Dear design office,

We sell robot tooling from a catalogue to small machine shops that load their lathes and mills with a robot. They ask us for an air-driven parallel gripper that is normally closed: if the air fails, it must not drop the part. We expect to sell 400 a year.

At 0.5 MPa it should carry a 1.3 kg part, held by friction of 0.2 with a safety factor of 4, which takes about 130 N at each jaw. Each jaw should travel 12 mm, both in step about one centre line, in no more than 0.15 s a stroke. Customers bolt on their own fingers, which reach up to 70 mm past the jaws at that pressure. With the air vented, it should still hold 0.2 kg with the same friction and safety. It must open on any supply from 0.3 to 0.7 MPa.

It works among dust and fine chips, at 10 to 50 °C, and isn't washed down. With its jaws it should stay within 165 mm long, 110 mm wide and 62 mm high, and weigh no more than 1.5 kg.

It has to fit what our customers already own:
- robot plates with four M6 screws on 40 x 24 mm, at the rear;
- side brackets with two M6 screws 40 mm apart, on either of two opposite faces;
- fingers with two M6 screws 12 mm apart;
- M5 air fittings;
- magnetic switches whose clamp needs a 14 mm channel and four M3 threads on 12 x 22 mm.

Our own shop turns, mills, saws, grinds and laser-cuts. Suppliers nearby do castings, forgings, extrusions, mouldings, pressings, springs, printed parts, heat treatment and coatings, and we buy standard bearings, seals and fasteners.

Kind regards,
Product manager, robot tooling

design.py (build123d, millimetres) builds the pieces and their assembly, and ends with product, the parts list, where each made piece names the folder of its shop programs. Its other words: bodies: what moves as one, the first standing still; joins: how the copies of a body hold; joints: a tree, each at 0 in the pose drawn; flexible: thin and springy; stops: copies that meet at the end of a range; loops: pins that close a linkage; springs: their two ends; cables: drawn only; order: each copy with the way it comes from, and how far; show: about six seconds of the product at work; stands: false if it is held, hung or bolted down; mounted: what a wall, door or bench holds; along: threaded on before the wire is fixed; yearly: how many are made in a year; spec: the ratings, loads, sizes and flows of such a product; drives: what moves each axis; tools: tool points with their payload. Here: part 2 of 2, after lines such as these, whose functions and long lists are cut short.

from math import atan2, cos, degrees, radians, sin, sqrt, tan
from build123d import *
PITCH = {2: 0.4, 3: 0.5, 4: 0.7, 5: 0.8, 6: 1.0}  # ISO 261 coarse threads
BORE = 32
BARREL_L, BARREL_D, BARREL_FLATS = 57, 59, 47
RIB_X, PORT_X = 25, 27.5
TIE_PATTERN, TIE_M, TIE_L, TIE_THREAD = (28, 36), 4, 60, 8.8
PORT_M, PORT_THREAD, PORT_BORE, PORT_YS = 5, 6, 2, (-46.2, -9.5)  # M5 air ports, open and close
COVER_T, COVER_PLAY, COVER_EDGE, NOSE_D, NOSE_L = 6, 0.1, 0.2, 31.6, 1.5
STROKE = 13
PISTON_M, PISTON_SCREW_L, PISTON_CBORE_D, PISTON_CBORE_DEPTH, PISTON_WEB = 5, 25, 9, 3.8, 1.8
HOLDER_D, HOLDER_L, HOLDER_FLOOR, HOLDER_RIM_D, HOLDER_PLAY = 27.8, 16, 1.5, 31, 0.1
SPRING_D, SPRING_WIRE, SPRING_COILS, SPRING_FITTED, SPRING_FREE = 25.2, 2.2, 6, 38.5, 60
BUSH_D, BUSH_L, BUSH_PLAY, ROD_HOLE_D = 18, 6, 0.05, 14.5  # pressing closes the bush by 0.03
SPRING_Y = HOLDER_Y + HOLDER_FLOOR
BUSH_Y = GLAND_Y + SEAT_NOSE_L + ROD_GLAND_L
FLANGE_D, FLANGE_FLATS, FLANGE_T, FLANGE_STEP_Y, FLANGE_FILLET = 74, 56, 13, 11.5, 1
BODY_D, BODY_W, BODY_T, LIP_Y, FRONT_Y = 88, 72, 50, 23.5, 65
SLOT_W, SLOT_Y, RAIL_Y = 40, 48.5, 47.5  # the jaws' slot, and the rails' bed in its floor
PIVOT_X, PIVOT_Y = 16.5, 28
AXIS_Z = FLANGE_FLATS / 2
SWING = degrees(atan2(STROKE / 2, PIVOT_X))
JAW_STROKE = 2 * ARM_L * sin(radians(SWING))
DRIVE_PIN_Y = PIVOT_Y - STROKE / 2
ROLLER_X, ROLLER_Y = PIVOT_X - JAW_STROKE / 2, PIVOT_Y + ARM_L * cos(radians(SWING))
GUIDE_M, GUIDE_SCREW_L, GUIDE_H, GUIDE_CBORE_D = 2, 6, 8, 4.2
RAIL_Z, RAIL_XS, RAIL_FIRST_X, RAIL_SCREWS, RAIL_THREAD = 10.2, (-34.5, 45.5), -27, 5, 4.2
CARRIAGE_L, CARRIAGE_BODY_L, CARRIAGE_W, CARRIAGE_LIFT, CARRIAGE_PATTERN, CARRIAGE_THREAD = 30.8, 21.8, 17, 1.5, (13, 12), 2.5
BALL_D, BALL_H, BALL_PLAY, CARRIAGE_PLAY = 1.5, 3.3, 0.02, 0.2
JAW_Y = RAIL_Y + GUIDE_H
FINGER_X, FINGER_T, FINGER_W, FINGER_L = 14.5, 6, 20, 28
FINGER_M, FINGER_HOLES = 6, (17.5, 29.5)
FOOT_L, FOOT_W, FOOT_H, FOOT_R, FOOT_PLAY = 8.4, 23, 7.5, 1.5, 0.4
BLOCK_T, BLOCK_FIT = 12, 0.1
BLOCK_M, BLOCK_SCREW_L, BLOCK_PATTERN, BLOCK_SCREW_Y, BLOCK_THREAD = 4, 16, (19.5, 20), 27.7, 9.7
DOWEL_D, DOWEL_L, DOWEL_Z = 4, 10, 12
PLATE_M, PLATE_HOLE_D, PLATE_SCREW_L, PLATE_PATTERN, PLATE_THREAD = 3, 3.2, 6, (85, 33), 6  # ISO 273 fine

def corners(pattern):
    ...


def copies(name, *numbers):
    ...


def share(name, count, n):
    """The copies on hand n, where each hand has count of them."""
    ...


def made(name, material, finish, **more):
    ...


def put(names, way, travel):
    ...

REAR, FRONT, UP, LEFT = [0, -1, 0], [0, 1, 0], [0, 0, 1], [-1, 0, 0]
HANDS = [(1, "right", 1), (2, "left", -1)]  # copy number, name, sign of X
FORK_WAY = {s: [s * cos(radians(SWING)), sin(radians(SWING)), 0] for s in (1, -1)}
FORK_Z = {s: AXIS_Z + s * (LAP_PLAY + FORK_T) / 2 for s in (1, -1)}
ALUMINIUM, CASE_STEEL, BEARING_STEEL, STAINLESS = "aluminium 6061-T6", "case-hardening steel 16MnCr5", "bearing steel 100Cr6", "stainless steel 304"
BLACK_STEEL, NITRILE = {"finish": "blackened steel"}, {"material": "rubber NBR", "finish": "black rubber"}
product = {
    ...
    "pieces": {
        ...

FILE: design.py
        **made("Pivot shaft", BEARING_STEEL, "steel"),
        **made("Jaw", CASE_STEEL, "blackened steel"),
        **made("Wiper", "acetal (POM)", "black plastic"),
        **made("Jaw seal", "foam", "black foam"),
        **made("Dust plate", STAINLESS, "stainless steel"),
        "Barrel screw": {"bought": f"ISO4762 M{TIE_M}x{TIE_L}", **BLACK_STEEL},
        "Block screw": {"bought": f"ISO4762 M{BLOCK_M}x{BLOCK_SCREW_L}", **BLACK_STEEL},
        "Piston screw": {"bought": f"ISO4762 M{PISTON_M}x{PISTON_SCREW_L}", **BLACK_STEEL},
        "Plate screw": {"bought": f"ISO7380 M{PLATE_M}x{PLATE_SCREW_L}", **BLACK_STEEL},
        "Rail screw": {"bought": f"ISO4762 M{GUIDE_M}x{GUIDE_SCREW_L}", **BLACK_STEEL},
        "Jaw screw": {"bought": f"ISO4762 M{GUIDE_M}x{GUIDE_SCREW_L}", **BLACK_STEEL},
        "Dowel": {"bought": f"ISO2338 {DOWEL_D}x{DOWEL_L}"},
        "Drive pin": {"bought": "hardened dowel pin ISO 8734 4 x 14", "material": BEARING_STEEL, "finish": "steel"},
        "Roller pin": {"bought": "hardened dowel pin ISO 8734 4 x 10", "material": BEARING_STEEL, "finish": "steel"},
        "Needle bearing": {"bought": "sealed drawn cup needle roller bearing HK0812-2RS, 8 x 12 x 12", "material": BEARING_STEEL, "finish": "steel", "grams": 3.3},
        "Guide rail": {"bought": "hardened rail MGNR7, 80 long, for a miniature linear ball guide", "material": "stainless steel 420", "finish": "steel", "grams": 17.6},
        "Carriage": {"bought": "recirculating linear ball bearing carriage MGN7H, C 1.37 kN, C0 1.96 kN", "material": "stainless steel 420", "finish": "steel", "grams": 15, "threads": [
            {"male": False, "d": GUIDE_M, "pitch": PITCH[GUIDE_M], "from": [x, y, GUIDE_H], "to": [x, y, GUIDE_H - CARRIAGE_THREAD]} for x, y in corners(CARRIAGE_PATTERN)]},
        "Retaining ring": {"bought": "internal circlip DIN 472 34 x 1.5", "material": "spring steel", "flexible": True, **BLACK_STEEL},
        "Magnet": {"bought": "bonded NdFeB ring magnet 31 x 28 x 4, Br 0.65 T, magnetised axially, epoxy coated", "material": "bonded NdFeB", "finish": "black plastic", "grams": 3.3},
        "Cover O-ring": {"bought": "ORING 31x1.5", **NITRILE},
        "Spigot O-ring": {"bought": "ORING 29x1.5", **NITRILE},
        "Piston O-ring": {"bought": "ORING 9.5x1.5", **NITRILE},
        "Piston seal": {"bought": "double-acting pneumatic piston seal 32 x 24 x 3.25, NBR", **NITRILE},
        "Rod seal": {"bought": "pneumatic U-cup lip seal 14 x 20 x 4, NBR", **NITRILE},
        "Label": {"bought": "self-adhesive polyester label 27 x 20.5", "material": "PET", "finish": "#b9c1cc plastic"},
    },
    "bodies": {
        "frame": ["Housing-1", "Barrel-1"],
        "piston": ["Piston-1", "Piston seal-1", "Piston O-ring-1", "Piston screw-1", "Magnet holder-1", "Magnet-1", "Guide ring-1", "Piston rod-1", "Drive pin-1"],
        **{f"{hand} lever": [f"Lever-{n}", f"Needle bearing-{n}", f"Roller pin-{n}"] for n, hand, s in HANDS},
        **{f"{hand} roller": [f"Roller-{n}"] for n, hand, s in HANDS},
        **{f"{hand} fork roller": [f"Roller-{n + 2}"] for n, hand, s in HANDS},
        **{f"{hand} jaw": [f"Jaw-{n}", f"Jaw seal-{n}", f"Wiper-{n}", *share("Carriage", 2, n), *share("Jaw screw", 8, n)] for n, hand, s in HANDS},
    },
    "joins": [
        ["Rod bush-1", "Housing-1", "press"], ["Drive pin-1", "Piston rod-1", "press"], ["Magnet holder-1", "Piston-1", "press"], ["Label-1", "Barrel-1", "glue"],
        ["Cushion pad-1", "Rear cover-1", "glue"], ["Cushion pad-2", "Housing-1", "glue"],
        ["Piston screw-1", "Piston rod-1", "glue"],  # thread locker; the other screws and the caps take a weak grade, which lets them out again
        *[[f"Dowel-{n}", "Housing-1", "press"] for n in (1, 2)],
        *[[f"{piece}-{n}", f"Lever-{n}", "press"] for piece in ("Needle bearing", "Roller pin") for n in (1, 2)],
    ],
    "joints": [
        {"name": "piston", "type": "slide", "on": "frame", "moves": "piston", "at": [0, BUSH_Y + BUSH_L / 2, AXIS_Z], "axis": FRONT, "range": [0, STROKE]},
        *[{"name": f"{hand} lever", "type": "hinge", "on": "frame", "moves": f"{hand} lever", "at": [s * PIVOT_X, PIVOT_Y, AXIS_Z], "axis": [0, 0, -s], "range": [0, 2 * SWING]}
          for n, hand, s in HANDS],
        *[{"name": f"{hand} roller", "type": "hinge", "on": f"{hand} lever", "moves": f"{hand} roller", "at": [s * ROLLER_X, ROLLER_Y, AXIS_Z], "axis": UP} for n, hand, s in HANDS],
        *[{"name": f"{hand} fork roller", "type": "hinge", "on": "piston", "moves": f"{hand} fork roller", "at": [0, DRIVE_PIN_Y, FORK_Z[s]], "axis": UP} for n, hand, s in HANDS],
        *[{"name": f"{hand} jaw", "type": "slide", "on": "frame", "moves": f"{hand} jaw", "at": [0, RAIL_Y + BALL_H, AXIS_Z + s * RAIL_Z], "axis": [s, 0, 0], "range": [0, JAW_STROKE]}
          for n, hand, s in HANDS],
    ],
    "loops": [
        *[{"between": [f"{hand} lever", f"{hand} fork roller"], "type": "slot", "at": [0, DRIVE_PIN_Y, FORK_Z[s]], "axis": UP, "along": FORK_WAY[s]} for n, hand, s in HANDS],
        *[{"between": [f"{hand} jaw", f"{hand} roller"], "type": "slot", "at": [s * ROLLER_X, ROLLER_Y, AXIS_Z], "axis": UP, "along": FRONT} for n, hand, s in HANDS],
    ],
    # Under full pressure the piston squeezes each pad by 0.3 and lands on the rear cover or the spigot; the jaws then still run free.
    "stops": [{"joint": "piston", "at": 0, "between": ["Piston-1", "Cushion pad-1"]}, {"joint": "piston", "at": STROKE, "between": ["Magnet holder-1", "Cushion pad-2"]}],
    "springs": [{"copy": "Closing spring-1", "from": ["piston", [0, SPRING_Y, AXIS_Z]], "to": ["frame", [0, SPRING_Y + SPRING_FITTED, AXIS_Z]]}],
    # Air opens with 402 N at the rated 0.5 MPa and 563 N at 0.7, against the spring; it closes with 325 and 455 N, and the spring adds to that.
    "drives": [{"joint": "piston", "by": ["Barrel-1", "Piston-1"], "rated": 400, "peak": 560, "speed": 100, "brake": False}],
    "tools": [{"on": "Jaw-1", "at": [FINGER_X, JAW_Y + sum(FINGER_HOLES) / 2, AXIS_Z], "payload_kg": 1.3}],
    # Supply: filtered air at 0.3 to 0.7 MPa from the robot's 5/2 valve; the rear M5 port opens, the front one closes, and venting lets the spring close.
    # The gripper has no electrics: two optional 24 V switches in the barrel's channel would read the piston's magnet.
    "cables": [],
    "order": [
        {"put": ["Housing-1"]},
        put(["Rod bush-1"], REAR, 30), put(["Rod seal-1"], REAR, 25), put(["Spring seat-1"], REAR, 20), put(["Cushion pad-2"], REAR, 10), put(["Spigot O-ring-1"], REAR, 15),
        {"group": "rod", "steps": [{"put": ["Piston rod-1"]}, put(["Roller-4"], FRONT, 15), put(["Roller-3"], FRONT, 15), put(["Drive pin-1"], UP, 20)]},
        put(["@rod"], FRONT, 110),
        put(["Barrel-1"], REAR, 45), put(copies("Barrel screw", 1, 2, 3, 4), REAR, 70), put(["Closing spring-1"], REAR, 65),
        {"group": "holder", "steps": [{"put": ["Magnet holder-1"]}, put(["Guide ring-1"], REAR, 15), put(["Magnet-1"], REAR, 15)]},
        {"group": "piston", "steps": [{"put": ["Piston-1"]}, put(["Piston seal-1"], REAR, 15), put(["Piston O-ring-1"], FRONT, 10), put(["@holder"], FRONT, 10)]},
        put(["@piston"], REAR, 40), put(["Piston screw-1"], REAR, 45),
        {"group": "cover", "steps": [{"put": ["Rear cover-1"]}, put(["Cover O-ring-1"], FRONT, 15), put(["Cushion pad-1"], FRONT, 10)]},
        put(["@cover"], REAR, 20), put(["Retaining ring-1"], REAR, 10),
        # One arm lowers a lever beside the rod and slides it onto its roller, the other pushes in its shaft
        *[step for n, hand, s in HANDS for step in (
            {"group": f"{hand} lever", "steps": [{"put": [f"Lever-{n}"]}, put([f"Needle bearing-{n}"], [0, 0, s], 20), put([f"Roller-{n}"], FRONT, 15), put([f"Roller pin-{n}"], [0, 0, s], 15)]},
            {"put": [f"@{hand} lever"], "path": [[5 * v for v in FORK_WAY[s]], [0, 50, 0]]}, put([f"Pivot shaft-{n}"], UP, 50), put([f"Pivot cap-{n}"], UP, 30))],
        # A rail is screwed down against its shoulder, and the carriages run onto it from their keeper
        *[step for n, hand, s in HANDS for step in (
            put([f"Guide rail-{n}"], FRONT, 25), put(share("Rail screw", RAIL_SCREWS, n), FRONT, 25), put(share("Carriage", 2, n), [s, 0, 0], 85))],
        # The jaws are nested in a tray; one grip across both fingers sets them on the carriages, with their notches over the rollers
        {"group": "jaws", "steps": [{"put": ["Jaw-1"]}, put(["Jaw-2"], LEFT, 60)]},
        put(["@jaws"], FRONT, 30), *[put(share("Jaw screw", 8, n), FRONT, 40) for n in (1, 2)],
        *[step for n, hand, s in HANDS for step in (
            put([f"Dowel-{n}"], [s, 0, 0], 15), put([f"Side block-{n}"], [s, 0, 0], 25), put(share("Block screw", 4, n), [s, 0, 0], 25))],
        put(copies("Jaw seal", 1, 2), FRONT, 40), put(copies("Wiper", 1, 2), FRONT, 40), put(["Dust plate-1"], FRONT, 40), put(copies("Plate screw", 1, 2, 3, 4), FRONT, 15),
        put(["Label-1"], UP, 10),
    ],
    "show": [
        {"move": {"piston": STROKE}, "seconds": 1.2}, {"move": {"piston": STROKE}, "seconds": 0.5}, {"move": {"piston": 0}, "seconds": 1.2},
        {"move": {"piston": 0}, "seconds": 0.5}, {"move": {"piston": STROKE}, "seconds": 0.6}, {"move": {"piston": STROKE}, "seconds": 0.5},
        {"move": {"piston": 0}, "seconds": 0.6}, {"move": {"piston": 0}, "seconds": 0.5},
    ],
    "stands": False,
    "mounted": ["Housing-1"],
    "spec": {
        "grams": 1300,
        "size": [BODY_W + 2 * BLOCK_T, BARREL_L + JAW_Y + FOOT_H + FINGER_L, FLANGE_FLATS],
        "mates": [["Barrel-1", "M3"], ["Barrel-1", "M5"], ["Barrel-1", "M6"], ["Housing-1", "M6"], ["Jaw-1", "M6"], ["Jaw-2", "M6"]],
        "work": [{"drive": "piston", "by": "fluid", "out": "right jaw", "travel": 12, "newtons": 130, "rated": 400}],
        "flows": [{"of": "air", "bar": 7, "in": [PORT_X - 1, y, AXIS_Z], "out": [(BORE + d) / 4, y, AXIS_Z], "bore": 1} for y, d in zip(PORT_YS, (NOSE_D, HOLDER_RIM_D))],
        # At 0.5 MPa, with friction, a jaw grips with 180 N at mid-stroke and up to 235 N at the ends, whatever the fingers' length; 0.7 MPa gives 350 N at most.
        # 375 N at the outer hole tilts a jaw with 15.6 N m, which is 450 N on each carriage.
        "loads": [{"in": "Barrel-1", "bar": 7}, *[{"on": f"Jaw-{n}", "newtons": 375, "way": [s, 0, 0], "at": [s * FINGER_X, JAW_Y + FINGER_HOLES[1], AXIS_Z]} for n, hand, s in HANDS]],
    },
}
